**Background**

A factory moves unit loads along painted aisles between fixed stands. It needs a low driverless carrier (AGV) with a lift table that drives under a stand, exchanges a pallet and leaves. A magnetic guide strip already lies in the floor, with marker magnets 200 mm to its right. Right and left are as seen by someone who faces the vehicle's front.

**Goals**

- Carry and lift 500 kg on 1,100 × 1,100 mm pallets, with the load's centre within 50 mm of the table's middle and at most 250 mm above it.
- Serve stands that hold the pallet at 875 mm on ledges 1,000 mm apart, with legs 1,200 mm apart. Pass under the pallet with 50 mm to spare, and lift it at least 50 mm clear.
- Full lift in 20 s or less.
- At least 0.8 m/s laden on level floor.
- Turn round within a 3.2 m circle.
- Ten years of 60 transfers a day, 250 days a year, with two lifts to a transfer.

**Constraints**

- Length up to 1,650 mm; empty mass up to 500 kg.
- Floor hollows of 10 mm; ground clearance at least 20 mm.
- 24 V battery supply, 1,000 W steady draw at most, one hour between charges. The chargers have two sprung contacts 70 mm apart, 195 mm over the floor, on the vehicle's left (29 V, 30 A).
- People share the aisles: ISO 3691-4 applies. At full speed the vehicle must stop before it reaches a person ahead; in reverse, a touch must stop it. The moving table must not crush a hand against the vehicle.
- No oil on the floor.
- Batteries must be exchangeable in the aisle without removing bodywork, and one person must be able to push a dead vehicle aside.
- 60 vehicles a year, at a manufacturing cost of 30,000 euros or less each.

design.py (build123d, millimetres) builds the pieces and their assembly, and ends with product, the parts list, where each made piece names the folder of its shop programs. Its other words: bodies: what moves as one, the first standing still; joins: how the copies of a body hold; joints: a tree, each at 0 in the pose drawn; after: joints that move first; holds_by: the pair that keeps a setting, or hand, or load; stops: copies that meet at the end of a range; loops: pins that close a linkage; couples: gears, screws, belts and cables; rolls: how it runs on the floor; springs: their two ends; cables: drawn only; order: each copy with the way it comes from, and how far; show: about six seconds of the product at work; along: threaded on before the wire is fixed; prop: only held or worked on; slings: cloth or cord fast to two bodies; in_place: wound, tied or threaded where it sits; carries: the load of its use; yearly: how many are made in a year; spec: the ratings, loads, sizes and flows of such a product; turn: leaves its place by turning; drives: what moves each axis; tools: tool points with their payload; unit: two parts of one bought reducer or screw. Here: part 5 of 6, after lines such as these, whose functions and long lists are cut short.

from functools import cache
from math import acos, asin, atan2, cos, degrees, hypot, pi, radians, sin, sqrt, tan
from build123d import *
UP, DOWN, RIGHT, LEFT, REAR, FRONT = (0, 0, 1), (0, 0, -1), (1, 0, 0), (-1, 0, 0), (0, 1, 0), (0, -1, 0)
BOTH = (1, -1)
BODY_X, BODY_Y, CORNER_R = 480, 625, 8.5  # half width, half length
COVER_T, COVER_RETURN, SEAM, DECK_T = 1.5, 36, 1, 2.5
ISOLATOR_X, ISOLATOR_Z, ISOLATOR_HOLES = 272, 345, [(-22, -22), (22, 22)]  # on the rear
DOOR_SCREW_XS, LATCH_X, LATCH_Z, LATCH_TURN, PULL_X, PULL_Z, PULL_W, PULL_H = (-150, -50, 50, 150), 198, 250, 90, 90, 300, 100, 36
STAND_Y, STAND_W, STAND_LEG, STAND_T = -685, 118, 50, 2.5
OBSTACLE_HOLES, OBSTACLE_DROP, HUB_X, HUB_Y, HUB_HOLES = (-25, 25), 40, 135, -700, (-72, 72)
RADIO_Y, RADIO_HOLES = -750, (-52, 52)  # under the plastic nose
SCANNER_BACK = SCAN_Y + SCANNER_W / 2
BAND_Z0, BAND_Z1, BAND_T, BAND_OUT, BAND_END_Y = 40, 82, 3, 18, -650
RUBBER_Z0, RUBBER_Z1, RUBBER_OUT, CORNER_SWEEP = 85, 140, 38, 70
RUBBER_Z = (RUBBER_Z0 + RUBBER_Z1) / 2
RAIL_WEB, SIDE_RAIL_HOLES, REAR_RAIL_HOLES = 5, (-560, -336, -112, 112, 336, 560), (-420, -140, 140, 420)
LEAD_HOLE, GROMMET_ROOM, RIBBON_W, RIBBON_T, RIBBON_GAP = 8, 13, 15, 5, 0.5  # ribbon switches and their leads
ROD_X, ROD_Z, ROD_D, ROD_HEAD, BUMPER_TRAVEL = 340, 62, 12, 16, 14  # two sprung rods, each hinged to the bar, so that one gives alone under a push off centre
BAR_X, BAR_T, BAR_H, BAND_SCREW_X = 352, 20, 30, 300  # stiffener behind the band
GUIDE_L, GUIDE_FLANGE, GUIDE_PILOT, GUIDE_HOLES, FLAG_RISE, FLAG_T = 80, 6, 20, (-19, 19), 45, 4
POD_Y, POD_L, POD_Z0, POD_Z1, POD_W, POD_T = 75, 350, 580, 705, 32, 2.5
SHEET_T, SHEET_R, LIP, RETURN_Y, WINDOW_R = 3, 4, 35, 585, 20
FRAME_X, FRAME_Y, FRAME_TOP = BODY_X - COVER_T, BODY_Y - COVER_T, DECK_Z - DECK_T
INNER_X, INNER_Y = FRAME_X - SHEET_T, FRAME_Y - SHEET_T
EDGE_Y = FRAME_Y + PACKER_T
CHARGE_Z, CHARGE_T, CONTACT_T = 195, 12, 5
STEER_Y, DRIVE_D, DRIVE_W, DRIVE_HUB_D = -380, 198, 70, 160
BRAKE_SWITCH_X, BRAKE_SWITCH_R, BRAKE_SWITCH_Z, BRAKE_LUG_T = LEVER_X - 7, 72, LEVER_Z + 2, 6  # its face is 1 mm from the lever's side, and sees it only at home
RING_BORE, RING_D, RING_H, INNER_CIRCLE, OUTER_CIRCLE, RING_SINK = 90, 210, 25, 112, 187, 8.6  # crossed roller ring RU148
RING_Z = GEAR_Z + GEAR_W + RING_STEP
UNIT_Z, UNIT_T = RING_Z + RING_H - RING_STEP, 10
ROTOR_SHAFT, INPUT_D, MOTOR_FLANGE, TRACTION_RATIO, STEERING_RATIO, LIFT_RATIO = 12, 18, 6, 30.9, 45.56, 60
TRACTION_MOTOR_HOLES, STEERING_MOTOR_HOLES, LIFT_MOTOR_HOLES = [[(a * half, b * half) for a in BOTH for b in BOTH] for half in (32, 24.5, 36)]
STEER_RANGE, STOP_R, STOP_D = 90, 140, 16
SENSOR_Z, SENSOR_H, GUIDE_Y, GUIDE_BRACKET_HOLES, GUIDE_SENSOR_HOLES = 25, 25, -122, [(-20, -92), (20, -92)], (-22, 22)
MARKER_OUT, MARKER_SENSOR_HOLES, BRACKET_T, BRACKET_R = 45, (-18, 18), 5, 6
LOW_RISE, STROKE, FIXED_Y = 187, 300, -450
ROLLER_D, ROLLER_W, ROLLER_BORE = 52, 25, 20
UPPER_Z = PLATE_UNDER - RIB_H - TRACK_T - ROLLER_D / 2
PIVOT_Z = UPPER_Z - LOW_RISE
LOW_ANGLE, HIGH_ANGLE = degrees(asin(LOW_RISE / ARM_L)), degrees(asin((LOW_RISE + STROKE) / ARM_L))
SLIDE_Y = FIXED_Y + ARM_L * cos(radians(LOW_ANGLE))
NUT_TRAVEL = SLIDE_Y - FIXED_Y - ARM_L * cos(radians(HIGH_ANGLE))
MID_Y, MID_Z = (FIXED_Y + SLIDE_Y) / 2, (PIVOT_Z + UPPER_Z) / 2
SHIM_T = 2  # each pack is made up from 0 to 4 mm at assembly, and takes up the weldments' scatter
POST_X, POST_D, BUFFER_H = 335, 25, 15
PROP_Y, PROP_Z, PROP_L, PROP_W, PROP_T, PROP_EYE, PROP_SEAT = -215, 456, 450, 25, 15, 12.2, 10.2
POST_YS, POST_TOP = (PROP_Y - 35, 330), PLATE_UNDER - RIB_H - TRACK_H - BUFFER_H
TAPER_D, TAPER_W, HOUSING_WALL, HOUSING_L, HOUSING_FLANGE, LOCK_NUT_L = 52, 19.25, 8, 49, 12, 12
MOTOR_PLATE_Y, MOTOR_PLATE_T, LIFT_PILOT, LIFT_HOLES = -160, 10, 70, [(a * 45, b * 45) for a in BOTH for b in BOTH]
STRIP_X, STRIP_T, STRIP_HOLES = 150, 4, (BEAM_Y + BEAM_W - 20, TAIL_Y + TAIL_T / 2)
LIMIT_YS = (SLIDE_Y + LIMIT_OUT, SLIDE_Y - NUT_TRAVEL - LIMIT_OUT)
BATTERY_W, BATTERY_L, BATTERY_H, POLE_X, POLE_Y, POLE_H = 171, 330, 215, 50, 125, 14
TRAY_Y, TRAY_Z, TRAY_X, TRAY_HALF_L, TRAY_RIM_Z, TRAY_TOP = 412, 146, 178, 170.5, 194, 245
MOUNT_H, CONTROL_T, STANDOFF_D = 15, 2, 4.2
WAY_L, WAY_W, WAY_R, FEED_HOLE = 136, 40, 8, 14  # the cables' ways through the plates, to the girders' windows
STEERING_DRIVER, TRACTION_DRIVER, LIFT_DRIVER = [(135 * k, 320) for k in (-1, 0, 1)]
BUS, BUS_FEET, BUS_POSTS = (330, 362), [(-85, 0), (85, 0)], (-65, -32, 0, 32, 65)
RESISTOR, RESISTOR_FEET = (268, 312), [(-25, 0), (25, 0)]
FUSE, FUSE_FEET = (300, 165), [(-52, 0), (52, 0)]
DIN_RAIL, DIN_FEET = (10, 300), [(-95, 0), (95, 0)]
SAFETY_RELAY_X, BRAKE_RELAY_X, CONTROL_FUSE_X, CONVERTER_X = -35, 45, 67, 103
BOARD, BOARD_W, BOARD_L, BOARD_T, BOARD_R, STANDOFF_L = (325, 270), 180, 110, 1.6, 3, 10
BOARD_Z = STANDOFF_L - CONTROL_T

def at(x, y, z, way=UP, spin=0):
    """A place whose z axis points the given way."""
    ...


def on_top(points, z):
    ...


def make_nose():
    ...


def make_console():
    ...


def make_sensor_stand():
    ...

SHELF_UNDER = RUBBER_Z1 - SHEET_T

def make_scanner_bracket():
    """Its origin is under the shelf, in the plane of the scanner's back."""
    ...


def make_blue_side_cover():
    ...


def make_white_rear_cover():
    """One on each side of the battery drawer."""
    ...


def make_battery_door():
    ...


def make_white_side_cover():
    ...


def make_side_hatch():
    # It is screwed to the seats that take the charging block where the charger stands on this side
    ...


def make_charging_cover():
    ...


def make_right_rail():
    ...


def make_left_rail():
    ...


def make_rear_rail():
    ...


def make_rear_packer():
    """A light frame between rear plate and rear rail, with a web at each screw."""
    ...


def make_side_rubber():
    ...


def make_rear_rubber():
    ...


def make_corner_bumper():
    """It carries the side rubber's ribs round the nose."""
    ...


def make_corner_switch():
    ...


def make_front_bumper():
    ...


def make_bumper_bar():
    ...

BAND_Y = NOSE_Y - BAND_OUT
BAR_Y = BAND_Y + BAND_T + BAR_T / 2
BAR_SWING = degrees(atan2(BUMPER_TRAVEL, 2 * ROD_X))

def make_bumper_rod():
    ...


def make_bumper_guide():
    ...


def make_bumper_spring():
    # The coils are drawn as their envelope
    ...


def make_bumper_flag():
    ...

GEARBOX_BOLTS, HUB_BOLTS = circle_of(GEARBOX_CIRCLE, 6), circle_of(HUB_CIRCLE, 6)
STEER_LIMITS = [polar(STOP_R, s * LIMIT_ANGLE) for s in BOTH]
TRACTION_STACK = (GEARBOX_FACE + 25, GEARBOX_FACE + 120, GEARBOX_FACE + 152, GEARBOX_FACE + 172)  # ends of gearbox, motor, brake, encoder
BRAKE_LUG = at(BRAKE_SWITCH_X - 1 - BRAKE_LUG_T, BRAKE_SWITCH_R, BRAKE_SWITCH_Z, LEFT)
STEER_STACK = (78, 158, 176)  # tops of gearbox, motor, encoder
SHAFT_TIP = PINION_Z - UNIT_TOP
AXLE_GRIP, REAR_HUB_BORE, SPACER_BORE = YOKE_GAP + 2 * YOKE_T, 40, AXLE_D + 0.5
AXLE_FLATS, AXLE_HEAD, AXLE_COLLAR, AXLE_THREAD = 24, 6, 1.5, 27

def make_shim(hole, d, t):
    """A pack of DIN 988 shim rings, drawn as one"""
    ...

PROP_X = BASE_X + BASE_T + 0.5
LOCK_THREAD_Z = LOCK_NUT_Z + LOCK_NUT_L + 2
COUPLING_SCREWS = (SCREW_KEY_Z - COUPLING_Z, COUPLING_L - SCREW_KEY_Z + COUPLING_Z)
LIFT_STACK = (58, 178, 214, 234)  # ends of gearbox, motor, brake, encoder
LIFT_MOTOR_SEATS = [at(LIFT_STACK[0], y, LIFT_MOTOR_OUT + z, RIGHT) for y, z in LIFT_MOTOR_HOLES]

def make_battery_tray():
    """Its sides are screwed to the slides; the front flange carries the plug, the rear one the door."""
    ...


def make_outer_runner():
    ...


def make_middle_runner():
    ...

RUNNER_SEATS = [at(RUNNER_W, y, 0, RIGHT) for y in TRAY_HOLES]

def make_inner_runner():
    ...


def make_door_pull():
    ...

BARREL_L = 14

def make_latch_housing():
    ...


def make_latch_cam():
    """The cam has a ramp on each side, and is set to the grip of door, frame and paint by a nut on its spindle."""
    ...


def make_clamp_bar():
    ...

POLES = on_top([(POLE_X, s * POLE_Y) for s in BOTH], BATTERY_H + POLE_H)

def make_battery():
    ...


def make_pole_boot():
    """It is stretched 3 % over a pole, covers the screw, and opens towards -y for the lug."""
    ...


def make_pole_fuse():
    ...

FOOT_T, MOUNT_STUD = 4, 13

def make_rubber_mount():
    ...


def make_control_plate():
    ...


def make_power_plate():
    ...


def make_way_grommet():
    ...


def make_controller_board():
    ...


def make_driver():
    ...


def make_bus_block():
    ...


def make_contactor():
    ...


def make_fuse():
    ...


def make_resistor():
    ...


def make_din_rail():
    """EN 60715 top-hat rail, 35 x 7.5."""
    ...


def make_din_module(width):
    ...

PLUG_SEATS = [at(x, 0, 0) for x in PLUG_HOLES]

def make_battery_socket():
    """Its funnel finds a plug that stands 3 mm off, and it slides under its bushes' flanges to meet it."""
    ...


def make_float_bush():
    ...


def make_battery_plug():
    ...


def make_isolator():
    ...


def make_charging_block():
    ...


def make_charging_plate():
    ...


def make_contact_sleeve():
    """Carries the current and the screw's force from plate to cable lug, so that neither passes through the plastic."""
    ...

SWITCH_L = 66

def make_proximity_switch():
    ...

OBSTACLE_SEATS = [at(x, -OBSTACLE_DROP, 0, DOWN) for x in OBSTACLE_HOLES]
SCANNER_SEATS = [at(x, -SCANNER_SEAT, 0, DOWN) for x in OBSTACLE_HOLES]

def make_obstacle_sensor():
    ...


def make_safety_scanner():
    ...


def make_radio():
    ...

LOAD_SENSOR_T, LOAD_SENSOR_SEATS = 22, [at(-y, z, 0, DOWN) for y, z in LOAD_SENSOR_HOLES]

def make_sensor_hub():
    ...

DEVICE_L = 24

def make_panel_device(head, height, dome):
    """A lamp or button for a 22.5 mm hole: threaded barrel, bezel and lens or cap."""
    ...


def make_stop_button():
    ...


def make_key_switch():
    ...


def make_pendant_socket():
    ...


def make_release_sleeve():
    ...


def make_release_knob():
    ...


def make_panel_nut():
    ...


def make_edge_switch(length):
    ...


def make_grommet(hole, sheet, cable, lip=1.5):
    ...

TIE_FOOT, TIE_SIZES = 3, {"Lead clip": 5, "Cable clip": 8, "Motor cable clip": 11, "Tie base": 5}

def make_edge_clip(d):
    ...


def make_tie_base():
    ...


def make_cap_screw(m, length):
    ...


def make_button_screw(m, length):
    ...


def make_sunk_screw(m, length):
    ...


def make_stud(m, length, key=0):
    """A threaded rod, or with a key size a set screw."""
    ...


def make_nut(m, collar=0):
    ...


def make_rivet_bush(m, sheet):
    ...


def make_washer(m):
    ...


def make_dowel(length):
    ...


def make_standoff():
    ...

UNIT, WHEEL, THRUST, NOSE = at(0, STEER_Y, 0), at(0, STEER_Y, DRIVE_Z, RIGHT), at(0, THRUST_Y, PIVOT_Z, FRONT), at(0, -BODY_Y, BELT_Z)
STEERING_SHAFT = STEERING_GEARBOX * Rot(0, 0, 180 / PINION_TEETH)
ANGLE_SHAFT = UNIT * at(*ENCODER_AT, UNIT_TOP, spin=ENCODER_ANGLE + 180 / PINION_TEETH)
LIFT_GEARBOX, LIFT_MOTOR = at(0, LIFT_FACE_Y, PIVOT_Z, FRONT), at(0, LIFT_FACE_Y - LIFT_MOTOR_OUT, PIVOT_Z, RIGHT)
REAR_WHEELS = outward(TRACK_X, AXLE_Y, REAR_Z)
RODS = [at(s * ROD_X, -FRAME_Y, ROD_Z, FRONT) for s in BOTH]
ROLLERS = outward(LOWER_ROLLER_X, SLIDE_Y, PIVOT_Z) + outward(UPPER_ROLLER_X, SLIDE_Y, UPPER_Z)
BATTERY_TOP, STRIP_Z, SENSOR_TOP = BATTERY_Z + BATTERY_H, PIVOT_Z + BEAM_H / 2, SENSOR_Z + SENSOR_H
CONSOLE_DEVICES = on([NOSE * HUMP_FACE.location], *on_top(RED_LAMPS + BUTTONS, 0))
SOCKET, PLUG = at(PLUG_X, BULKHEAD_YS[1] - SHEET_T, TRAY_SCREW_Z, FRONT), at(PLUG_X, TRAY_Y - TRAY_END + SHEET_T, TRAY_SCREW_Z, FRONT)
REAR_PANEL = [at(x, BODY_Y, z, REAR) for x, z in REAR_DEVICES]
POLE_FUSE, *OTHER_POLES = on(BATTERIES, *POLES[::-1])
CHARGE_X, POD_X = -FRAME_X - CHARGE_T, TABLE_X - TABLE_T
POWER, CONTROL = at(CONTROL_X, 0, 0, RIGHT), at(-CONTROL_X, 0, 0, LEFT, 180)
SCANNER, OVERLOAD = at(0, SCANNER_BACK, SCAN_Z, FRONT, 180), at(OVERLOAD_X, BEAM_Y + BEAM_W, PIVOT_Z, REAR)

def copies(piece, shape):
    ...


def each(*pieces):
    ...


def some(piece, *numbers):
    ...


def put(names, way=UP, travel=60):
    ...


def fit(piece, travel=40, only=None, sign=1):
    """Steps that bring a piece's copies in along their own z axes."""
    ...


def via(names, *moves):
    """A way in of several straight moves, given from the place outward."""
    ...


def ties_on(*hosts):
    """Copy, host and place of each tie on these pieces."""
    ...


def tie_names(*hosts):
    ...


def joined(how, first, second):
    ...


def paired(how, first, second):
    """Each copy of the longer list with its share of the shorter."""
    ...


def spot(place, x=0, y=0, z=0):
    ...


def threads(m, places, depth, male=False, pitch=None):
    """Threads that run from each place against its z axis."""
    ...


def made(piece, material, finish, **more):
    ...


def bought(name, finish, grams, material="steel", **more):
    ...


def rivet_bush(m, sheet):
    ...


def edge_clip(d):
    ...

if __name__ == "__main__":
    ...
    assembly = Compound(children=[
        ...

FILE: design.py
        *copies("Blue side cover", make_blue_side_cover()),  # Blue side cover
        *copies("White rear cover", make_white_rear_cover()),  # White rear cover
        at(BODY_X, 0, 0) * make_white_side_cover(),  # White side cover-1
        at(BODY_X, 0, 0) * make_side_hatch(),  # Side hatch-1
        *copies("Hatch screw", make_button_screw(5, 8)),  # Hatch screw
        at(-FRAME_X, 0, 0) * make_charging_cover(),  # Charging cover-1
        *copies("Front cover screw", make_button_screw(5, 8)),  # Front cover screw
        *copies("Cover screw", make_button_screw(5, 8)),  # Cover screw
        NOSE * make_nose(),  # Nose-1
        NOSE * make_console(),  # Console-1
        *copies("Console washer", make_washer(5)),  # Console washer
        *copies("Console screw", make_button_screw(5, 12)),  # Console screw
        *copies("Sensor stand", make_sensor_stand()),  # Sensor stand
        *copies("Stand screw", make_button_screw(5, 8)),  # Stand screw
        *copies("Stand nut", make_rivet_bush(5, STAND_T)),  # Stand nut
        *copies("Obstacle sensor", make_obstacle_sensor()),  # Obstacle sensor
        *copies("Obstacle sensor screw", make_cap_screw(5, 10)),  # Obstacle sensor screw
        at(0, SCANNER_BACK, SHELF_UNDER) * make_scanner_bracket(),  # Scanner bracket-1
        SCANNER * make_safety_scanner(),  # Safety scanner-1
        *copies("Scanner screw", make_cap_screw(5, 10)),  # Scanner screw
        *copies("Scanner bracket screw", make_button_screw(5, 12)),  # Scanner bracket screw
        *copies("Scanner bracket nut", make_nut(5, 1.5)),  # Scanner bracket nut
        at(HUB_X, HUB_Y, RUBBER_Z1) * make_sensor_hub(),  # Sensor hub-1
        at(HUB_X, RADIO_Y, RUBBER_Z1) * make_radio(),  # Radio-1
        *copies("Sensor hub screw", make_cap_screw(4, 12)),  # Sensor hub screw
        *copies("Sensor hub nut", make_nut(4, 1.8)),  # Sensor hub nut
        *copies("Turn lamp", make_panel_device(36, 38, 16)),  # Turn lamp
        *copies("Turn lamp nut", make_panel_nut()),  # Turn lamp nut
        *copies("Red lamp", make_panel_device(26, 14, 8)),  # Red lamp
        *copies("Push button", make_panel_device(24, 8, 1.5)),  # Push button
        *copies("Console nut", make_panel_nut()),  # Console nut
        *copies("Stop button", make_stop_button()),  # Stop button
        *copies("Stop button nut", make_panel_nut()),  # Stop button nut
        REAR_PANEL[2] * make_key_switch(),  # Key switch-1
        REAR_PANEL[3] * make_pendant_socket(),  # Pendant socket-1
        REAR_PANEL[4] * make_release_sleeve(),  # Release sleeve-1
        REAR_PANEL[4] * make_release_knob(),  # Release knob-1
        *copies("Rear panel nut", make_panel_nut()),  # Rear panel nut
        at(FRAME_X, 0, RUBBER_Z) * make_right_rail(),  # Right rail-1
        at(-FRAME_X, 0, RUBBER_Z, spin=180) * make_left_rail(),  # Left rail-1
        at(0, FRAME_Y, 0, FRONT) * make_rear_packer(),  # Rear packer-1
        at(0, EDGE_Y, RUBBER_Z, spin=90) * make_rear_rail(),  # Rear rail-1
        *copies("Rail screw", make_sunk_screw(5, 10)),  # Rail screw
        *copies("Rear rail screw", make_sunk_screw(5, 25)),  # Rear rail screw
        *copies("Side edge switch", make_edge_switch(1200)),  # Side edge switch
        at(0, EDGE_Y + RAIL_WEB, RUBBER_Z, spin=90) * make_edge_switch(900),  # Rear edge switch-1
        *copies("Side rubber", make_side_rubber()),  # Side rubber
        at(0, EDGE_Y, RUBBER_Z, spin=90) * make_rear_rubber(),  # Rear rubber-1
        *copies("Corner bumper", make_corner_bumper()),  # Corner bumper
        *copies("Corner switch", make_corner_switch()),  # Corner switch
        *copies("Grommet", make_grommet(LEAD_HOLE, SHEET_T, 4.2)),  # Grommet
        at(0, BAND_Y, ROD_Z) * make_front_bumper(),  # Front bumper-1
        at(0, BAND_Y + BAND_T, ROD_Z) * make_bumper_bar(),  # Bumper bar-1
        *copies("Band screw", make_button_screw(6, 16)),  # Band screw
        *copies("Bumper pin", make_dowel(BAR_H)),  # Bumper pin
        *copies("Bumper rod", make_bumper_rod()),  # Bumper rod
        *copies("Bumper guide", make_bumper_guide()),  # Bumper guide
        *copies("Bumper guide screw", make_cap_screw(5, 12)),  # Bumper guide screw
        *copies("Bumper spring", make_bumper_spring()),  # Bumper spring
        *copies("Bumper flag", make_bumper_flag()),  # Bumper flag
        *copies("Flag screw", make_cap_screw(6, 16)),  # Flag screw
        *copies("Bumper switch", make_proximity_switch()),  # Bumper switch
        *copies("Bumper switch nut", make_nut(12)),  # Bumper switch nut
        at(0, TRAY_Y, TRAY_Z) * make_battery_tray(),  # Battery tray-1
        *copies("Tray nut", make_rivet_bush(5, SHEET_T)),  # Tray nut
        *copies("Outer runner", make_outer_runner()),  # Outer runner
        *copies("Middle runner", make_middle_runner()),  # Middle runner
        *copies("Inner runner", make_inner_runner()),  # Inner runner
        *copies("Runner shim", make_shim(5.3, 20, SHIM_T)),  # Runner shim
        *copies("Runner screw", make_sunk_screw(5, 20)),  # Runner screw
        *copies("Runner washer", make_washer("large")),  # Runner washer
        *copies("Runner nut", make_nut(5, 1.5)),  # Runner nut
        *copies("Tray screw", make_button_screw(5, 10)),  # Tray screw
        at(0, FRAME_Y, 0, FRONT) * make_battery_door(),  # Battery door-1
        *copies("Door screw", make_button_screw(5, 12)),  # Door screw
        *copies("Door pull", make_door_pull()),  # Door pull
        *copies("Latch housing", make_latch_housing()),  # Latch housing
        *copies("Latch cam", make_latch_cam()),  # Latch cam
        *copies("Latch nut", make_panel_nut()),  # Latch nut
        *copies("Battery", make_battery()),  # Battery
        POLE_FUSE * make_pole_fuse(),  # Pole fuse-1
        *copies("Pole screw", make_cap_screw(8, 12)),  # Pole screw
        *copies("Pole boot", make_pole_boot()),  # Pole boot
        at(0, TRAY_Y, BATTERY_TOP) * make_clamp_bar(),  # Clamp bar-1
        *copies("Tie rod", make_stud(8, 200)),  # Tie rod
        *copies("Tie rod nut", make_nut(8)),  # Tie rod nut
        *copies("Clamp nut", make_nut(8, 2.4)),  # Clamp nut
        SOCKET * make_battery_socket(),  # Battery socket-1
        *copies("Float bush", make_float_bush()),  # Float bush
        PLUG * make_battery_plug(),  # Battery plug-1
        *copies("Plug screw", make_button_screw(5, 12)),  # Plug screw
        *copies("Socket screw", make_cap_screw(5, 16)),  # Socket screw
        at(ISOLATOR_X, INNER_Y, ISOLATOR_Z, REAR, 90) * make_isolator(),  # Isolator-1
        *copies("Isolator screw", make_button_screw(4, 10)),  # Isolator screw
        CONTROL * make_control_plate(),  # Control plate-1
        POWER * make_power_plate(),  # Power plate-1
        *copies("Way grommet", make_way_grommet()),  # Way grommet
        *copies("Feed grommet", make_grommet(FEED_HOLE, CONTROL_T, 8.4, lip=1)),  # Feed grommet
        *copies("Switchgear nut", make_rivet_bush(4, CONTROL_T)),  # Switchgear nut
        *copies("Plate nut", make_rivet_bush(4, CONTROL_T)),  # Plate nut
        *copies("Rubber mount", make_rubber_mount()),  # Rubber mount
        *copies("Mount screw", make_button_screw(6, 8)),  # Mount screw
        *copies("Mount nut", make_nut(6, 1.8)),  # Mount nut
        *copies("Motor driver", make_driver()),  # Motor driver
        POWER * Pos(*STEERING_DRIVER) * make_driver(),  # Steering driver-1
        POWER * Pos(*BUS) * make_bus_block(),  # Bus block-1
        *copies("Contactor", make_contactor()),  # Contactor
        POWER * Pos(*FUSE) * make_fuse(),  # Fuse-1
        POWER * Pos(*RESISTOR) * make_resistor(),  # Precharge resistor-1
        *copies("Switchgear screw", make_cap_screw(4, 8)),  # Switchgear screw
        CONTROL * Pos(*DIN_RAIL) * make_din_rail(),  # DIN rail-1
        *copies("DIN rail screw", make_button_screw(4, 6)),  # DIN rail screw
        CONTROL * Pos(CONVERTER_X, DIN_RAIL[1]) * make_din_module(50),  # Converter-1
        CONTROL * Pos(CONTROL_FUSE_X, DIN_RAIL[1]) * make_din_module(18),  # Control fuse-1
        CONTROL * Pos(BRAKE_RELAY_X, DIN_RAIL[1]) * make_din_module(22.5),  # Brake relay-1
        CONTROL * Pos(SAFETY_RELAY_X, DIN_RAIL[1]) * make_din_module(135),  # Safety relay-1
        CONTROL * Pos(*BOARD, BOARD_Z) * make_controller_board(),  # Controller board-1
        *copies("Standoff", make_standoff()),  # Standoff
        *copies("Board screw", make_button_screw(3, 6)),  # Board screw
        at(-FRAME_X, 0, CHARGE_Z, LEFT) * make_charging_block(),  # Charging block-1
        *copies("Charging block screw", make_button_screw(5, 20)),  # Charging block screw
        *copies("Charging plate", make_charging_plate()),  # Charging plate
        *copies("Contact screw", make_sunk_screw(5, 30)),  # Contact screw
        *copies("Contact sleeve", make_contact_sleeve()),  # Contact sleeve
        *copies("Contact washer", make_washer("sprung")),  # Contact washer
        *copies("Contact nut", make_nut(5, 1.5)),  # Contact nut
        *copies("Lead clip", make_edge_clip(TIE_SIZES["Lead clip"])),  # Lead clip
        *copies("Cable clip", make_edge_clip(TIE_SIZES["Cable clip"])),  # Cable clip
        *copies("Motor cable clip", make_edge_clip(TIE_SIZES["Motor cable clip"])),  # Motor cable clip
        *copies("Tie base", make_tie_base()),  # Tie base
    ])

STEEL, S355, SHEET, STAINLESS = "mild steel S235", "structural steel S355", "steel DC01", "stainless steel 304"
C45, PIN_STEEL, FREE_CUTTING = "steel C45", "alloy steel 42CrMo4", "free-cutting steel 11SMnPb30"
ALUMINIUM, PROFILE, ACETAL = "aluminium 5052-H32", "aluminium 6063-T6", "acetal (POM)"
TREAD = "rubber PU"  # 92 Shore A, cured on the primed hub
BLUE, WHITE, GREY, ZINC, BLACKENED = "#3f7fd0 paint", "#e6eae4 paint", "#7c868c paint", "zinc steel", "blackened steel"
BUMPER, TYRE = "#4d4438 rubber", "#b4703c rubber"
RED_CORE, BLACK_CORE, MOTOR_CABLE, SIGNAL_CABLE, STOP_CABLE = "red rubber", "black rubber", "#e07818 rubber", "grey rubber", "#e0c020 rubber"

TRACTION_MOTOR = "DC motor 24 V 400 W 2800 rpm with thermistor, safety encoder and spring-applied brake 4 N m with hand release lever and switch lug"
STEERING_MOTOR = "brushless motor 24 V 200 W 3000 rpm with encoder"
LIFT_MOTOR_TYPE = "brushless motor 24 V 500 W 3000 rpm with spring-applied brake 4 N m and safety encoder"
TRACTION_GEARING = f"planetary wheel gearbox {TRACTION_RATIO}:1, greased, with sealed hub bearings for 750 kg"
STEERING_GEARING, LIFT_GEARING = f"planetary gearbox {STEERING_RATIO}:1", f"hypoid gearbox {LIFT_RATIO}:1, 100 N m"
ANGLE_SET = "absolute multi-turn safety encoder 36 mm, PL d, 24 V 1 W, two-channel SSI and RS-485"
SLEWING_RING = "crossed roller slewing bearing RU148, 90 x 210 x 25, sealed"
BALL_SCREW = "rolled ball screw 32 x 10 with flanged wiper nut and safety nut, one end machined"
TAPER_BEARING, TRACK_ROLLER = "taper roller bearing 32205, 25 x 52 x 19.25", "yoke track roller bearing NUTR2052, 20 x 52 x 25"
BATTERY_CONNECTOR = "finger-safe two-pole drawer connector 200 A, mated from 12 to 24 mm; the socket floats 3 mm on two bushes"
CASTOR = "sprung swivel castor, polyurethane wheel 80 x 36, 300 kg, 400 N at full length, 10 N/mm, 20 mm travel"
RUNNER = "telescopic ball slide, full extension, 53 x 19 x 400, 120 kg a pair, with end stops and hold-out detent"
LATCH, RELEASE = "quarter-turn latch M22 with hex insert, detent and ramped cam, grip adjustable from 4 to 10 mm", "Bowden cable 5 mm with a pull knob that locks out, M22"
SAFETY_SWITCH = "inductive safety switch M12 x 1, flush, range {} mm, two OSSD outputs, 24 V 0.3 W"
BARREL = threads(22, [at(0, 0, 0)], BARREL_L, male=True, pitch=1)
PANEL_NUT = bought("ring nut M22 x 1", "black plastic", 3, "PA6", threads=threads(22, [at(0, 0, 5)], 5, pitch=1))
WELD_NUT = bought("square weld nut DIN 928 M10", "steel", 12, "mild steel", threads=threads(10, [at(0, 0, 8)], 8))
PROXIMITY_SWITCH, BUMPER_SWITCH = [bought(SAFETY_SWITCH.format(mm), "chrome", 30, "brass", threads=threads(12, [at(0, 0, SWITCH_L - 8)], SWITCH_L - 8, male=True, pitch=1)) for mm in (4, 2)]

PAYLOAD, SWING = 500, HIGH_ANGLE - LOW_ANGLE
PROP_GAP, PROP_RISE = PROP_Y - POST_YS[0] - POST_D / 2, POST_TOP - PROP_Z
PROP_SWING = 90 + degrees(acos(PROP_W / 2 / hypot(PROP_GAP, PROP_RISE)) - atan2(PROP_RISE, PROP_GAP))  # past upright, against a rest post
SIDE_NAMES = ("right", "left")
SIDE_NAME = dict(zip(BOTH, SIDE_NAMES))
UNLATCHED = {f"{side} latch": LATCH_TURN for side in SIDE_NAMES}
NUTTED = {"Side nut": "Side plate", "Front nut": "Front plate", "Rear nut": "Rear plate", "Bulkhead nut": "Bulkhead", "Deck nut": "Deck", "Stand nut": "Sensor stand", "Pod nut": "Pod",
          "Tray nut": "Battery tray", "Switchgear nut": "Power plate", "Plate nut": "Control plate", "Standoff": "Control plate"}
POLE_Z, POLE_OUT = BATTERY_TOP + 10, BATTERY_W / 2 + POLE_X
CONTACT_END = CHARGE_X - CONTACT_T + 30


def rear_wheel(k, way):
    """Steps that build one rear wheel in its yoke."""
    near, far, back = 2 * k - 1, 2 * k, tuple(-v for v in way)
    bearing = lambda n: [f"Wheel bearing inner-{n}", f"Wheel bearing outer-{n}"]
    wheel = [put([f"Rear hub-{k}"]), put([f"Rear tyre-{k}"], back), put(bearing(near), way), put([f"Distance tube-{k}"], back), put(bearing(far), back),
             *fit("Wheel spacer", only=(near, far))]
    yoke = [put([f"Yoke top-{k}"]), put(some("Yoke cheek", near, far), DOWN), put(some("Yoke dowel", near, far)), put([f"@wheel {k}"], DOWN, 170),
            put([f"Rear axle-{k}"], back, 120), put([f"Axle washer-{k}"], way), put([f"Axle nut-{k}"], way)]
    return [{"group": f"wheel {k}", "steps": wheel}, {"group": f"yoke {k}", "steps": yoke}, put([f"@yoke {k}"], DOWN, 180)]


def with_nuts(nut, way, k=1):
    """Steps that set a sheet's rivet bushes on the bench, and then bring it in."""
    sheet = f"{NUTTED[nut]}-{k}"
    count = len(each(nut)) // len(each(NUTTED[nut]))
    return [{"group": sheet.lower(), "steps": [put([sheet]), *fit(nut, 10, range(count * (k - 1) + 1, count * k + 1))]}, put([f"@{sheet.lower()}"], way)]


def clip_step(name, host, place):
    """An edge clip comes up through the open floor, into its window and onto the edge."""
    across = place.x_axis.direction * (-1 if (place.x_axis.direction.dot(place.position) > 0) != ("Girder" in host) else 1)
    return via([name], *[[round(v, 4) + 0 for v in move] for move in (place.z_axis.direction * 15, across * 65)], (0, 0, -place.position.Z))


def from_console(k):
    """A lead's corners from a lamp or button down into the nose."""
    behind = spot(CONSOLE_DEVICES[k], z=-DEVICE_L - 10)
    return spot(CONSOLE_DEVICES[k], z=-DEVICE_L), behind, (*behind[:2], 232)


product = {
    "name": "Low-profile factory AGV with scissor lift table",
    "yearly": 60,
    "pieces": {
        **made("Girder", STEEL, WHITE),
        **made("Side plate", STEEL, WHITE),
        **made("Bulkhead", STEEL, WHITE),
        **made("Bridge angle", STEEL, WHITE),
        **made("Battery rail", STEEL, WHITE),
        **made("Wheel pad", STEEL, WHITE),
        **made("Castor pad", STEEL, WHITE),
        **made("Front plate", STEEL, WHITE, threads=threads(12, [at(s * ROD_X, 0, ROD_Z + FLAG_RISE, FRONT) for s in BOTH], SHEET_T, pitch=1)),
        **made("Rear plate", STEEL, WHITE),
        **made("Nose shelf", STEEL, WHITE),
        **made("Apron", STEEL, WHITE),
        "Side nut": rivet_bush(5, SHEET_T),
        "Front nut": rivet_bush(5, SHEET_T),
        "Rear nut": rivet_bush(5, SHEET_T),
        "Bulkhead nut": rivet_bush(5, SHEET_T),
        "Castor housing": bought(CASTOR, ZINC, 720),
        "Castor stem": bought(CASTOR, "steel", 540),
        "Castor spring": bought(CASTOR, "steel", 195, "spring steel"),
        "Castor fork": bought(CASTOR, ZINC, 420),
        "Castor wheel": bought(CASTOR, TYRE, 380, "aluminium"),
        "Castor screw": {"bought": "ISO4762 M8x16"},
        **made("Bay floor", ALUMINIUM, "aluminium"),
        "Floor screw": {"bought": "ISO7380 M6x12"},
        "Floor nut": {"bought": "ISO7040 M6"},
        **made("Bay roof", ALUMINIUM, "aluminium"),
        "Roof screw": {"bought": "ISO7380 M5x10"},
        "Roof grommet": bought("membrane grommet for cables to 22 mm in a 28 mm hole, 1.5 mm sheet", "black rubber", 4, "rubber EPDM"),
        **made("Unit plate", STEEL, GREY, threads=threads(12, on_top(STEER_LIMITS, UNIT_T), UNIT_T, pitch=1)),
        "Unit bolt": {"bought": "ISO4762 M10x16"},
        "Unit dowel": {"bought": "ISO2338 8x16"},
        "Slewing outer": bought(SLEWING_RING, "steel", 3100),
        "Slewing inner": bought(SLEWING_RING, "steel", 1800),
        "Outer ring screw": {"bought": "ISO4762 M8x25"},
        "Inner ring screw": {"bought": "ISO4762 M8x45"},
        **made("Steering gear", C45, BLACKENED),
        "Gear dowel": {"bought": "ISO2338 8x16"},
        **made("Fork plate", STEEL, GREY),
        **made("Fork cheek", STEEL, GREY),
        **made("Cable guard", ALUMINIUM, "aluminium"),
        "Guard screw": {"bought": "ISO7380 M5x10"},
        "Fork tie": bought("cable tie 4.8 x 200", "black plastic", 1, "PA6"),
        "Steering gearbox": bought(STEERING_GEARING, "aluminium", 1100, threads=threads(4, on_top(STEERING_MOTOR_HOLES, STEER_STACK[0]), 10)),
        "Steering input": bought(STEERING_GEARING, "steel", 80),
        "Steering shaft": bought(STEERING_GEARING, "steel", 130, threads=threads(5, [at(0, 0, SHAFT_TIP + 0.5, DOWN)], 12)),
        "Steering motor": bought(STEERING_MOTOR, "black paint", 1000),
        "Steering rotor": bought(STEERING_MOTOR, "copper", 380),
        "Steering gearbox screw": {"bought": "ISO4762 M6x16"},
        "Motor screw": {"bought": "ISO4762 M4x12"},
        "Steering key": bought("parallel key DIN 6885 A 5x5x25", "steel", 5),
        **made("Steering pinion", C45, BLACKENED),
        "Pinion washer": bought("large washer 5.3 x 20 x 2", "zinc steel", 5),
        "Pinion screw": {"bought": "ISO4762 M5x12"},
        "Angle encoder": bought(ANGLE_SET, "aluminium", 180, "aluminium"),
        "Angle shaft": bought(ANGLE_SET, "steel", 40),
        **made("Encoder pinion", ACETAL, "white plastic"),
        "Pinion set screw": {"bought": "ISO4026 M5x10"},
        "Encoder screw": {"bought": "ISO4762 M4x12"},
        **made("Steering stop", FREE_CUTTING, ZINC),
        "Steering stop screw": {"bought": "ISO4762 M8x25"},
        "Steering switch": PROXIMITY_SWITCH,
        "Steering switch nut": {"bought": "ISO4035 M12x1"},
        "Traction gearbox": bought(TRACTION_GEARING, "dark grey paint", 3400, threads=threads(4, on_top(TRACTION_MOTOR_HOLES, TRACTION_STACK[0]), 10)),
        "Traction input": bought(TRACTION_GEARING, "steel", 70),
        "Traction flange": bought(TRACTION_GEARING, "steel", 950, threads=threads(8, on_top(HUB_BOLTS, 0.5), 10.5)),
        "Traction motor": bought(TRACTION_MOTOR, "#c8321e paint", 2200),
        "Traction rotor": bought(TRACTION_MOTOR, "copper", 1100),
        "Traction brake": bought(TRACTION_MOTOR, "zinc steel", 830, threads=threads(12, [BRAKE_LUG], BRAKE_LUG_T, pitch=1)),

        "Brake lever": bought(TRACTION_MOTOR, "zinc steel", 70),
        "Brake switch": BUMPER_SWITCH,
        "Brake switch nut": {"bought": "ISO4035 M12x1"},
        "Traction encoder": bought(TRACTION_MOTOR, "black plastic", 80, "ABS"),
        "Traction screw": {"bought": "ISO4762 M8x25"},
        **made("Drive hub", C45, BLACKENED),
        **made("Drive tyre", TREAD, TYRE),
        "Hub screw": {"bought": "ISO4762 M8x20"},
        **made("Guide bracket", ALUMINIUM, "aluminium"),
        "Guide bracket screw": {"bought": "ISO4762 M5x12"},
        "Guide sensor": bought("magnetic guide sensor 165 x 30 x 25, 24 V 1 W, RS-485", "black plastic", 250, "ABS", threads=threads(4, [at(x, 0, 0) for x in GUIDE_SENSOR_HOLES], 9)),
        "Guide sensor screw": {"bought": "ISO4762 M4x12"},
        **made("Marker bracket", ALUMINIUM, "aluminium"),
        "Marker bracket screw": {"bought": "ISO4762 M5x12"},
        "Marker sensor": bought("magnetic floor marker sensor 100 x 30 x 25, 24 V 0.5 W", "black plastic", 140, "ABS", threads=threads(4, [at(x, 0, 0) for x in MARKER_SENSOR_HOLES], 9)),
        "Marker sensor screw": {"bought": "ISO4762 M4x12"},
        **made("Yoke top", STEEL, GREY),
        **made("Yoke cheek", STEEL, GREY),
        "Yoke bolt": {"bought": "ISO4762 M10x20"},
        "Yoke dowel": {"bought": "ISO2338 8x16"},
        **made("Rear hub", "aluminium 6061-T6", "aluminium"),
        **made("Rear tyre", TREAD, TYRE),
        "Wheel bearing inner": {"bought": "BEARING 6204"},
        "Wheel bearing outer": {"bought": "BEARING 6204"},
        **made("Distance tube", FREE_CUTTING, ZINC),
        **made("Wheel spacer", FREE_CUTTING, ZINC),
        **made("Rear axle", C45, BLACKENED, threads=threads(16, [at(0, 0, -AXLE_GRIP - 3)], AXLE_THREAD - 3, male=True)),
        "Axle washer": {"bought": "ISO7089 M16"},
        "Axle nut": {"bought": "ISO7040 M16"},
        **made("Right angle", STEEL, GREY),
        **made("Left angle", STEEL, GREY),
        **made("Thrust beam", S355, GREY),
        "Overload sensor": bought("bolt-on strain sensor 80 x 24 x 12 for load limiting, 300 microstrain, two channels of 4 to 20 mA, 24 V 1 W", "stainless steel", 130),
        "Overload screw": {"bought": "ISO4762 M6x20"},
        **made("Front bar", STEEL, GREY),
        **made("Tie bar", S355, GREY),
        **made("Motor plate", STEEL, BLACKENED),
        **made("Motor lug", STEEL, GREY),
        "Motor plate washer": {"bought": "ISO7089 M8"},
        "Motor plate screw": {"bought": "ISO4762 M8x25"},
        **made("Lower track", S355, GREY),
        **made("Rest post", STEEL, GREY),
        "Base weld nut": WELD_NUT,
        "Base bolt": {"bought": "ISO4762 M10x20"},
        "Buffer": bought("polyurethane buffer 25 x 15, 90 Shore A, 2.5 kN, with M6 stud", "black rubber", 16, "TPU", threads=threads(6, [at(0, 0, 0)], 10, male=True)),
        **made("Stop bar", STEEL, GREY),
        **made("Prop", STEEL, "#f0c020 paint"),
        "Shoulder screw": bought("shoulder screw ISO 7379 12 x 16, M10", BLACKENED, 40, threads=threads(10, [at(0, 0, 0)], 19, male=True)),
        "Prop nut": {"bought": "ISO7040 M10"},
        **made("Arm", S355, BLUE),
        **made("Outer arm", S355, BLUE),
        **made("Inner strut", S355, BLUE),
        **made("Outer strut", S355, BLUE),
        **made("Bush boss", S355, BLUE),
        **made("Pin boss", S355, BLUE),
        "Bush": bought("flanged dry bush 25 x 28 x 16.5, steel-backed PTFE", "bronze", 19, "bronze"),
        "Pivot shim": bought("shim rings DIN 988 25 x 35, a pack of 2 mm", "steel", 7),
        **made("Pivot pin", PIN_STEEL, "steel"),
        **made("Keeper", STEEL, ZINC),
        "Keeper screw": {"bought": "ISO4762 M6x12"},
        **made("Centre pin", PIN_STEEL, "steel"),
        "Centre circlip": bought("circlip DIN 471 25 x 1.2", BLACKENED, 2, "spring steel", flexible=True),
        **made("Lower axle", PIN_STEEL, "steel"),
        "Axle screw": {"bought": "ISO4762 M6x30"},
        **made("Upper axle", PIN_STEEL, "steel"),
        "Roller core": bought(TRACK_ROLLER, "steel", 90),
        "Roller": bought(TRACK_ROLLER, "steel", 230),
        "Circlip": bought("circlip DIN 471 20 x 1.2", BLACKENED, 2, "spring steel", flexible=True),
        **made("Crosshead", S355, BLACKENED),
        "Ball nut": bought(BALL_SCREW, "steel", 950),
        "Safety nut": bought(BALL_SCREW, "steel", 420),
        "Ball nut screw": {"bought": "ISO4762 M8x40"},
        "Ball screw": bought(BALL_SCREW, "steel", 3400, threads=threads(25, [at(0, 0, LOCK_THREAD_Z)], LOCK_NUT_L + 3, male=True, pitch=1.5)),
        **made("Thrust housing", C45, BLACKENED),
        **made("Thrust seat", C45, BLACKENED),
        "Housing washer": {"bought": "ISO7089 M6"},
        "Housing screw": {"bought": "ISO4762 M6x30"},
        "Taper cup": bought(TAPER_BEARING, "steel", 70),
        "Taper cone": bought(TAPER_BEARING, "steel", 120),
        "Lock nut": bought("precision lock nut for ball screws M25 x 1.5, 38 x 12, with locking screws, 90 kN static", "steel", 55, threads=threads(25, [at(0, 0, LOCK_NUT_L)], LOCK_NUT_L, pitch=1.5)),
        "Setting shim": bought("shim rings DIN 988 42 x 52, a pack of 1 mm", "steel", 6),
        **made("Thrust cap", C45, BLACKENED),
        "Cap screw": {"bought": "ISO4762 M5x25"},
        "Coupling": bought("jaw coupling size 28, 65 x 90, steel hubs bored 22 with keyways, 160 N m", BLACKENED, 1700, threads=threads(8, [at(32.5, 0, z, RIGHT) for z in COUPLING_SCREWS], 18.5)),
        "Coupling key": bought("parallel key DIN 6885 A 6x6x25", "steel", 7),
        "Coupling set screw": {"bought": "ISO4026 M8x16"},
        "Lift gearbox": bought(LIFT_GEARING, "aluminium", 3700, "aluminium", threads=threads(8, [at(x, y, 0, DOWN) for x, y in LIFT_HOLES], 16) + threads(5, LIFT_MOTOR_SEATS, 12)),
        "Lift input": bought(LIFT_GEARING, "steel", 70),
        "Lift shaft": bought(LIFT_GEARING, "steel", 500),
        "Lift motor": bought(LIFT_MOTOR_TYPE, "black paint", 2300),
        "Lift rotor": bought(LIFT_MOTOR_TYPE, "copper", 1300),
        "Lift brake": bought(LIFT_MOTOR_TYPE, "zinc steel", 900),
        "Lift encoder": bought(LIFT_MOTOR_TYPE, "black plastic", 80, "ABS"),
        "Lift motor screw": {"bought": "ISO4762 M5x16"},
        "Lift gearbox screw": {"bought": "ISO4762 M8x25"},
        **made("Tail plate", STEEL, BLACKENED),
        "Tail screw": {"bought": "ISO4762 M6x16"},
        **made("Limit strip", STEEL, ZINC, threads=threads(12, [at(0, y, STRIP_T) for y in LIMIT_YS], STRIP_T, pitch=1)),
        "Strip screw": {"bought": "ISO4762 M5x10"},
        "Lift switch": PROXIMITY_SWITCH,
        "Lift switch nut": {"bought": "ISO4035 M12x1"},
        **made("Table", STEEL, BLUE),
        **made("Table rib", STEEL, BLUE),
        **made("Upper track", S355, BLUE),
        **made("Table lug", S355, BLUE),
        **made("Lug plate", S355, BLUE),
        "Lug washer": {"bought": "ISO7089 M6"},
        "Lug screw": {"bought": "ISO4762 M6x12"},
        **made("Facing", "rubber NBR", "#9a8a6a rubber"),
        **made("Panel", ALUMINIUM, "#c6d8f6 paint"),
        "Panel screw": {"bought": "ISO10642 M3x6"},
        "Bellows": bought("lift table bellows 830 x 1120, PVC-coated polyester, 271 closed, 620 open, with a zip at a rear corner, cuffs of self-adhesive hook-and-loop tape, and tie-up straps", "#17181f plastic", 2800, "fabric"),
        **made("Bellows flange", ALUMINIUM, BLUE),
        **made("Lower flange", ALUMINIUM, BLUE),
        "Lower bellows screw": bought("knurled thumb screw DIN 464 M5 x 10", BLACKENED, 15, threads=threads(5, [at(0, 0, 0)], 10, male=True)),
        "Upper bellows screw": {"bought": "ISO7380 M5x8"},
        **made("Pod", SHEET, BLUE),
        "Pod screw": {"bought": "ISO7380 M5x12"},
        "Pod nut": rivet_bush(5, POD_T),
        "Load sensor": bought("diffuse photoelectric sensor 50 x 50, 24 V 0.6 W", "black plastic", 60, "ABS", threads=threads(3, LOAD_SENSOR_SEATS, 8)),
        "Load sensor screw": {"bought": "ISO10642 M3x8"},
        **made("Deck", ALUMINIUM, BLUE),
        "Deck screw": {"bought": "ISO7380 M5x8"},
        "Deck nut": rivet_bush(5, DECK_T),
        **made("Blue front cover", SHEET, BLUE),
        **made("Blue rear cover", SHEET, BLUE),
        **made("Blue side cover", SHEET, BLUE),
        **made("White rear cover", SHEET, WHITE),
        **made("White side cover", SHEET, WHITE),
        **made("Side hatch", SHEET, WHITE),
        "Hatch screw": {"bought": "ISO7380 M5x8"},
        **made("Charging cover", SHEET, WHITE),
        "Front cover screw": {"bought": "ISO7380 M5x8"},
        "Cover screw": {"bought": "ISO7380 M5x8"},
        **made("Nose", "ABS", "#e9ede8 plastic"),
        **made("Console", "ABS", "#2e2d33 plastic"),
        "Console washer": {"bought": "ISO7089 M5"},
        "Console screw": {"bought": "ISO7380 M5x12"},
        **made("Sensor stand", SHEET, "black paint"),
        "Stand screw": {"bought": "ISO7380 M5x8"},
        "Stand nut": rivet_bush(5, STAND_T),
        "Obstacle sensor": bought("obstacle scanner 80 x 80 x 95, with warning fields to 3 m, RS-485, 24 V 3 W", "#141416 plastic", 500, "PC", threads=threads(5, OBSTACLE_SEATS, 9)),
        "Obstacle sensor screw": {"bought": "ISO4762 M5x10"},
        **made("Scanner bracket", SHEET, "black paint"),
        "Safety scanner": bought("safety laser scanner 80 x 80 x 95, type 3, PL d, switched fields, two OSSD outputs, 24 V 6 W", "#141416 plastic", 500, "PC", threads=threads(5, SCANNER_SEATS, 9)),
        "Scanner screw": {"bought": "ISO4762 M5x10"},
        "Scanner bracket screw": {"bought": "ISO7380 M5x12"},
        "Scanner bracket nut": {"bought": "ISO7040 M5"},
        "Radio": bought("radio modem 2.4 GHz with stub aerial, RS-485, 24 V 2 W", "#b8bcc0 plastic", 120, "ABS"),
        "Sensor hub": bought("junction box with terminal block and eight keyed M12 sockets, 24 V 4 A", "#d8a020 plastic", 220, "PBT-GF30"),
        "Sensor hub screw": {"bought": "ISO4762 M4x12"},
        "Sensor hub nut": {"bought": "ISO10511 M4"},
        "Turn lamp": bought("dome lamp, amber LED, 24 V 1 W, M22", "#ffc21e plastic", 40, "PC", threads=BARREL),
        "Turn lamp nut": PANEL_NUT,
        "Red lamp": bought("pilot lamp, red LED, 24 V 0.5 W, M22", "#e8262c plastic", 20, "PC", threads=BARREL),
        "Push button": bought("push button, one make contact, 24 V 1 A, M22", "#222226 plastic", 25, "PA6", threads=BARREL),
        "Console nut": PANEL_NUT,
        "Stop button": bought("emergency stop button, latching, two break contacts, 24 V 3 A, M22", "#d0283c plastic", 45, "PA6", threads=BARREL),
        "Stop button nut": PANEL_NUT,
        "Key switch": bought("key switch, automatic or manual, two changeover contacts, 24 V 1 A, M22", "#222226 plastic", 60, "PA6", threads=BARREL),
        "Pendant socket": bought("keyed eight-pole panel socket, 24 V 2 A, M22", "chrome", 40, "brass", threads=BARREL),
        "Release sleeve": bought(RELEASE, ZINC, 90, threads=BARREL),
        "Release knob": bought(RELEASE, "#f0c020 plastic", 35),
        "Rear panel nut": PANEL_NUT,
        **made("Right rail", PROFILE, "aluminium"),
        **made("Left rail", PROFILE, "aluminium"),
        **made("Rear rail", PROFILE, "aluminium"),
        **made("Rear packer", ALUMINIUM, "aluminium"),
        "Rail screw": {"bought": "ISO10642 M5x10"},
        "Rear rail screw": {"bought": "ISO10642 M5x25"},
        "Side edge switch": bought("ribbon switch 15 x 5 x 1200, self-adhesive, 24 V", "#e0c020 plastic", 110, "PVC"),
        "Rear edge switch": bought("ribbon switch 15 x 5 x 900, self-adhesive, 24 V", "#e0c020 plastic", 85, "PVC"),
        **made("Side rubber", "rubber EPDM", BUMPER),
        **made("Rear rubber", "rubber EPDM", BUMPER),
        **made("Corner bumper", "foam", "#35312c rubber"),
        "Corner switch": bought("ribbon switch 15 x 5 x 145, self-adhesive, 24 V", "#e0c020 plastic", 15, "PVC"),
        "Grommet": bought("grommet for a 4 mm cable in an 8 mm hole, 3 mm sheet", "black rubber", 1, "rubber EPDM"),
        **made("Front bumper", "stainless spring steel 301", "stainless steel"),
        **made("Bumper bar", PROFILE, "aluminium"),
        "Band screw": {"bought": "ISO7380 M6x16"},
        "Bumper pin": {"bought": "ISO2338 8x30"},
        **made("Bumper rod", STAINLESS, "stainless steel"),
        **made("Bumper guide", ACETAL, "black plastic"),
        "Bumper guide screw": {"bought": "ISO4762 M5x12"},
        **made("Bumper spring", "spring steel", "steel"),
        **made("Bumper flag", STEEL, ZINC),
        "Flag screw": {"bought": "ISO4762 M6x16"},
        "Bumper switch": BUMPER_SWITCH,
        "Bumper switch nut": {"bought": "ISO4035 M12x1"},
        **made("Battery tray", STEEL, "black paint"),
        "Tray nut": rivet_bush(5, SHEET_T),
        "Outer runner": bought(RUNNER, ZINC, 450),
        "Middle runner": bought(RUNNER, ZINC, 380),
        "Inner runner": bought(RUNNER, ZINC, 270, threads=threads(5, RUNNER_SEATS, 10)),
        "Runner shim": bought("shim washers 5.3 x 20, a pack of 2 mm", "steel", 5),
        "Runner screw": {"bought": "ISO10642 M5x20"},
        "Runner washer": bought("large washer 5.3 x 20 x 2", "zinc steel", 5),
        "Runner nut": {"bought": "ISO7040 M5"},
        "Tray screw": {"bought": "ISO7380 M5x10"},
        **made("Battery door", ALUMINIUM, BLUE),
        "Door screw": {"bought": "ISO7380 M5x12"},
        "Door pull": bought("recessed pull 100 x 36, snap-in for 3 mm sheet", "black plastic", 25, "PA6"),
        "Latch housing": bought(LATCH, "chrome", 35, "zinc", threads=BARREL),
        "Latch cam": bought(LATCH, ZINC, 45),
        "Latch nut": PANEL_NUT,
        "Battery": bought("sealed lead-acid battery 12 V 100 Ah, 330 x 171 x 215", "#3c6e46 plastic", 29000, "ABS", threads=threads(8, POLES, POLE_H)),
        "Pole fuse": bought("battery terminal fuse 150 A, 58 V, on its insulated M8 holder", "#a02020 plastic", 70, "copper"),
        "Pole screw": {"bought": "ISO4762 M8x12"},
        "Pole boot": bought("insulating boot for a 20 mm battery pole", "black rubber", 8, "rubber EPDM", flexible=True),
        **made("Clamp bar", STEEL, "black paint"),
        "Tie rod": {"bought": "ROD M8x200"},
        "Tie rod nut": {"bought": "ISO4032 M8"},
        "Clamp nut": {"bought": "ISO7040 M8"},
        "Battery socket": bought(BATTERY_CONNECTOR, "red plastic", 90, "PC"),
        "Float bush": bought(BATTERY_CONNECTOR, ZINC, 5),
        "Battery plug": bought(BATTERY_CONNECTOR, "red plastic", 120, "PC", threads=threads(5, PLUG_SEATS, 10)),
        "Plug screw": {"bought": "ISO7380 M5x12"},
        "Socket screw": {"bought": "ISO4762 M5x16"},
        "Isolator": bought("battery isolator switch 24 V 200 A", "red plastic", 220, "PA6", threads=threads(4, on_top(ISOLATOR_HOLES, 0), 9)),
        "Isolator screw": {"bought": "ISO7380 M4x10"},
        **made("Control plate", ALUMINIUM, "aluminium"),
        **made("Power plate", ALUMINIUM, "aluminium"),
        "Way grommet": bought("oblong grommet for a 136 x 40 mm hole, 2 mm sheet", "black rubber", 6, "rubber EPDM"),
        "Feed grommet": bought("grommet for an 8 mm cable in a 14 mm hole, 2 mm sheet", "black rubber", 1, "rubber EPDM"),
        "Switchgear nut": rivet_bush(4, CONTROL_T),
        "Plate nut": rivet_bush(4, CONTROL_T),
        "Rubber mount": bought("rubber mount 20 x 15, M6 stud and nut", "black rubber", 14, "rubber NR", threads=threads(6, [at(0, 0, 0)], MOUNT_STUD, male=True) + threads(6, [at(0, 0, MOUNT_H)], 8)),
        "Mount screw": {"bought": "ISO7380 M6x8"},
        "Mount nut": {"bought": "ISO7040 M6"},
        "Motor driver": bought("motor driver 24 V, 50 A steady, 150 A peak, with safe torque off, encoder input and output, brake output with its own supply, and RS-485", "aluminium", 750, "aluminium"),
        "Steering driver": bought("motor driver 24 V, 15 A steady, 30 A peak, with safe torque off, encoder input and RS-485", "aluminium", 550, "aluminium"),
        "Bus block": bought("covered two-pole bus block 24 V 200 A with three slow-fused ways, 80, 50 and 20 A", "black plastic", 380, "PA6"),
        "Contactor": bought("DC contactor 200 A with mirror contact and terminal covers, coil 24 V 6 W", "#4a4a50 plastic", 430, "PA6"),
        "Fuse": bought("bolt-down fuse ANL 100 A slow, 32 V, in its covered holder", "#a02020 plastic", 110, "PA6"),
        "Precharge resistor": bought("aluminium-housed resistor 22 ohm 25 W, for 24 V", "aluminium", 20, "aluminium"),
        "Switchgear screw": {"bought": "ISO4762 M4x8"},
        "DIN rail": bought("top-hat rail EN 60715 35 x 7.5 x 240", ZINC, 80),
        "DIN rail screw": {"bought": "ISO7380 M4x6"},
        "Converter": bought("DC converter 9 to 36 V in, 24 V 5 A out, short-circuit proof, for DIN rail", "#b8bcc0 plastic", 480, "PC"),
        "Control fuse": bought("fuse 10 A, 10 x 38, in a holder for DIN rail", "#d8d8d4 plastic", 70, "PC"),
        "Brake relay": bought("relay module, two force-guided relays in series with feedback, 6 A, 24 V 2 W, for DIN rail", "#e8c818 plastic", 160, "PC"),
        "Safety relay": bought("programmable safety relay, two channels, PL e, with edge, OSSD, analogue and encoder inputs, speed monitoring, contactor monitoring and manual reset, 24 V 8 W, for DIN rail", "#e8c818 plastic", 750, "PC"),
        **made("Controller board", "FR4", "green plastic"),
        "Standoff": {"bought": "STANDOFF M3x10"},
        "Board screw": {"bought": "ISO7380 M3x6"},
        **made("Charging block", ACETAL, "black plastic"),
        "Charging block screw": {"bought": "ISO7380 M5x20"},
        **made("Charging plate", "copper", "copper"),
        "Contact screw": {"bought": "ISO10642 M5x30"},
        **made("Contact sleeve", "brass C360", "brass"),
        "Contact washer": bought("conical spring washer DIN 6796 M5", ZINC, 1, "spring steel"),
        "Contact nut": {"bought": "ISO7040 M5"},
        "Lead clip": edge_clip(TIE_SIZES["Lead clip"]),
        "Cable clip": edge_clip(TIE_SIZES["Cable clip"]),
        "Motor cable clip": edge_clip(TIE_SIZES["Motor cable clip"]),
        "Tie base": bought("self-adhesive tie base 19 x 19, with a cable tie", "black plastic", 2, "PA6"),
    },
    "bodies": {
        "frame": [],
        "fork": each("Fork plate", "Fork cheek", "Steering gear", "Gear dowel", "Slewing inner", "Inner ring screw", "Traction gearbox", "Traction motor", "Traction brake", "Traction encoder",
                     "Traction screw", "Brake switch", "Brake switch nut", "Guide bracket", "Guide bracket screw", "Guide sensor", "Guide sensor screw", "Cable guard", "Guard screw", "Fork tie") + each("Motor screw")[:4],
        "drive wheel": each("Traction flange", "Drive hub", "Drive tyre", "Hub screw"),
        "steering pinion": each("Steering shaft", "Steering key", "Steering pinion", "Pinion washer", "Pinion screw"),
        "encoder pinion": each("Angle shaft", "Encoder pinion", "Pinion set screw"),
        **{f"{side} wheel": [f"Rear hub-{k}", f"Rear tyre-{k}", *some("Wheel bearing outer", 2 * k - 1, 2 * k)] for k, side in enumerate(SIDE_NAMES, 1)},
        "screw": each("Ball screw", "Taper cone", "Lock nut", "Coupling", "Coupling key", "Coupling set screw", "Lift shaft"),
        "crosshead": each("Crosshead", "Ball nut", "Safety nut", "Ball nut screw", "Lower axle", "Axle screw") + some("Roller core", 1, 2) + some("Circlip", 1, 2) + some("Pivot shim", 9, 10),
        "outer arms": each("Outer arm", "Outer strut", "Pin boss", "Centre pin", "Centre circlip", "Upper axle") + some("Bush boss", 7, 8) + each("Bush")[12:] + some("Roller core", 3, 4) + some("Circlip", 3, 4)
                      + some("Pivot shim", 5, 6, 7, 8, 15, 16),
        "inner arms": each("Inner strut", "Arm") + each("Bush boss")[:6] + each("Bush")[:12] + tie_names("Arm"),
        "table": each("Table", "Table rib", "Upper track", "Table lug", "Lug plate", "Lug washer", "Lug screw", "Facing", "Panel", "Panel screw", "Upper bellows screw", "Pod", "Pod nut", "Pod screw", "Load sensor", "Load sensor screw")
                 + ["Bellows flange-1"] + each("Pivot shim")[:4] + some("Pivot pin", 3, 4) + some("Keeper", 3, 4) + each("Keeper screw")[4:] + tie_names("Table", "Table rib"),
        **{f"roller {k}": [f"Roller-{k}"] for k in (1, 2, 3, 4)},
        **{f"{drive} rotor".lower(): each(f"{drive} rotor", f"{drive} input") for drive in ("Traction", "Steering", "Lift")},
        "prop": ["Prop-1"],
        "bumper": each("Front bumper", "Bumper bar", "Band screw"),
        **{f"{side} rod": [f"Bumper rod-{k}", f"Bumper pin-{k}", f"Bumper flag-{k}", f"Flag screw-{k}"] for k, side in enumerate(SIDE_NAMES, 1)},
        **{f"{side} castor {part}": [f"Castor {part}-{k}"] for k, side in enumerate(SIDE_NAMES, 1) for part in ("stem", "fork", "wheel")},
        **{f"{side} runner": [f"Middle runner-{k}"] for k, side in enumerate(SIDE_NAMES, 1)},
        "drawer": each("Inner runner", "Battery tray", "Tray nut", "Tray screw", "Battery", "Pole fuse", "Pole screw", "Pole boot", "Clamp bar", "Tie rod", "Tie rod nut", "Clamp nut",
                       "Battery plug", "Plug screw", "Battery door", "Door screw", "Door pull", "Latch housing", "Latch nut"),
        **{f"{side} latch": [f"Latch cam-{k}"] for k, side in enumerate(SIDE_NAMES, 1)},
        "release knob": ["Release knob-1"],
        "brake lever": ["Brake lever-1"],
    },
    # Every screw without a lock nut goes in with threadlocker.
    "joins": [
        # MIG fillet and stitch welds, made in fixtures before coating
        *joined("weld", each("Bulkhead", "Bridge angle", "Front plate", "Rear plate"), each("Girder")),
        *joined("weld", each("Front plate", "Rear plate"), each("Side plate")),
        *[join for pad in ("Wheel pad", "Castor pad") for wall in ("Girder", "Side plate") for join in paired("weld", each(pad), each(wall))],
        *joined("weld", each("Battery rail"), ["Bulkhead-2", "Rear plate-1"]),
        *joined("weld", ["Nose shelf-1"], ["Front plate-1", "Apron-1"]),
        ["Fork cheek-1", "Fork plate-1", "weld"],
        *paired("weld", each("Yoke cheek"), each("Yoke top")),
        *joined("weld", each("Thrust beam", "Front bar"), each("Right angle", "Left angle", "Tie bar")),
        *paired("weld", each("Motor lug"), each("Tie bar")),
        *joined("weld", each("Stop bar"), ["Thrust beam-1"]),
        *[join for piece in ("Lower track", "Rest post", "Base weld nut") for join in paired("weld", each(piece), each("Right angle", "Left angle"))],
        *joined("weld", each("Inner strut"), each("Arm")),
        *joined("weld", each("Outer strut"), each("Outer arm")),
        *joined("weld", each("Table rib"), ["Table-1"]),
        *paired("weld", each("Table lug"), each("Lug plate")),
        *joined("weld", each("Table rib"), each("Upper track")),
        # Bevel welds all round, through each wall, under a 3 mm fillet
        *[[name, arm, "weld"] for name, arm in zip(each("Bush boss", "Pin boss"), each("Arm") * 3 + each("Outer arm") * 3)],
        # Press fits
        *paired("press", each("Bush"), each("Bush boss")),
        *paired("press", each("Centre pin"), some("Pin boss", 1, 2)),
        *paired("press", each("Wheel bearing outer"), each("Rear hub")),
        *paired("press", each("Yoke dowel"), each("Yoke top")),
        *joined("press", each("Gear dowel"), ["Fork plate-1"]),
        *joined("press", each("Unit dowel"), ["Unit plate-1"]),
        *paired("press", each("Bumper pin"), each("Bumper rod")),
        *paired("press", each("Pole boot"), each("Battery")),
        # Standoffs are clinched, and rivet bushes pressed in and riveted over flush
        *[join for nut, sheet in NUTTED.items() for join in paired("press", each(nut), each(sheet))],
        # Tyres, clips and adhesive
        *paired("overmould", each("Drive tyre", "Rear tyre"), each("Drive hub", "Rear hub")),
        *[[name, host, "glue" if "base" in name else "clamp"] for name, host, place in ties_on("Bulkhead", "Girder", "Front plate", "Thrust beam", "Arm", "Table", "Table rib")],
        ["Fork tie-1", "Cable guard-1", "tie"],
        *joined("snap", each("Roof grommet"), ["Bay roof-1"]),
        *paired("snap", each("Way grommet"), each("Power plate", "Control plate")),
        *joined("snap", each("Feed grommet"), ["Power plate-1"]),
        *joined("snap", each("Door pull"), ["Battery door-1"]),
        *paired("snap", each("Grommet"), each("Side plate", "Rear plate")),
        *paired("snap", each("Centre circlip", "Circlip"), each("Centre pin", "Lower axle", "Upper axle")),
        *joined("snap", each("Converter", "Control fuse", "Brake relay", "Safety relay"), ["DIN rail-1"]),
        *paired("glue", each("Side edge switch", "Rear edge switch"), each("Right rail", "Left rail", "Rear rail")),
        *paired("glue", each("Side rubber", "Rear rubber"), each("Right rail", "Left rail", "Rear rail")),
        *joined("glue", each("Corner bumper", "Corner switch"), ["Apron-1"]),
        *joined("glue", ["Bellows-1"], each("Bellows flange", "Lower flange")),
        *paired("glue", each("Upper axle"), some("Pin boss", 3, 4)),
        ["Facing-1", "Table-1", "glue"],
    ],
    "joints": [
        {"name": "steering", "type": "hinge", "on": "frame", "moves": "fork", "at": [0, STEER_Y, RING_Z + RING_H / 2], "axis": UP, "range": [-STEER_RANGE, STEER_RANGE]},
        {"name": "traction", "type": "hinge", "on": "fork", "moves": "drive wheel", "at": spot(WHEEL, z=20), "axis": RIGHT},
        {"name": "steering pinion", "type": "hinge", "on": "frame", "moves": "steering pinion", "at": spot(STEERING_SHAFT), "axis": UP},
        {"name": "encoder pinion", "type": "hinge", "on": "frame", "moves": "encoder pinion", "at": spot(ANGLE_SHAFT), "axis": UP},
        *[{"name": f"{side} wheel", "type": "hinge", "on": "frame", "moves": f"{side} wheel", "at": spot(place), "axis": RIGHT} for side, place in zip(SIDE_NAMES, REAR_WHEELS)],
        {"name": "lift", "type": "slide", "on": "frame", "moves": "crosshead", "at": [0, SLIDE_Y, PIVOT_Z], "axis": FRONT, "range": [0, NUT_TRAVEL]},
        {"name": "screw", "type": "hinge", "on": "frame", "moves": "screw", "at": spot(THRUST, z=HOUSING_WALL + TAPER_W), "axis": REAR},
        {"name": "outer arms", "type": "hinge", "on": "frame", "moves": "outer arms", "at": [0, FIXED_Y, PIVOT_Z], "axis": RIGHT, "range": [0, SWING]},
        {"name": "inner arms", "type": "hinge", "on": "outer arms", "moves": "inner arms", "at": [0, MID_Y, MID_Z], "axis": LEFT, "range": [0, 2 * SWING]},
        {"name": "table", "type": "hinge", "on": "inner arms", "moves": "table", "at": [0, FIXED_Y, UPPER_Z], "axis": RIGHT, "range": [0, SWING]},
        *[{"name": f"roller {k}", "type": "hinge", "on": "crosshead" if k < 3 else "outer arms", "moves": f"roller {k}", "at": spot(place, z=ROLLER_W / 2), "axis": RIGHT} for k, place in enumerate(ROLLERS, 1)],
        {"name": "traction rotor", "type": "hinge", "on": "fork", "moves": "traction rotor", "at": spot(WHEEL, z=TRACTION_STACK[0]), "axis": RIGHT},
        {"name": "steering rotor", "type": "hinge", "on": "frame", "moves": "steering rotor", "at": spot(STEERING_SHAFT, z=STEER_STACK[0]), "axis": UP},
        {"name": "lift rotor", "type": "hinge", "on": "frame", "moves": "lift rotor", "at": spot(LIFT_MOTOR, z=LIFT_STACK[0]), "axis": RIGHT},
        # For service the four thumb screws are undone and the bellows is strapped up from outside. The prop, outboard of the arms, is then swung up under the raised, empty table, and leans past upright on a rest post.
        {"name": "prop", "type": "hinge", "on": "frame", "moves": "prop", "at": [PROP_X + PROP_T / 2, PROP_Y, PROP_Z], "axis": RIGHT, "range": [0, PROP_SWING], "after": {"lift": NUT_TRAVEL}, "holds_by": "hand"},
        *[{"name": f"{side} rod", "type": "slide", "on": "frame", "moves": f"{side} rod", "at": spot(place, z=GUIDE_L / 2), "axis": REAR, "range": [0, BUMPER_TRAVEL]} for side, place in zip(SIDE_NAMES, RODS)],
        {"name": "bumper", "type": "hinge", "on": "right rod", "moves": "bumper", "at": [ROD_X, BAR_Y, ROD_Z], "axis": UP, "range": [-BAR_SWING, BAR_SWING]},
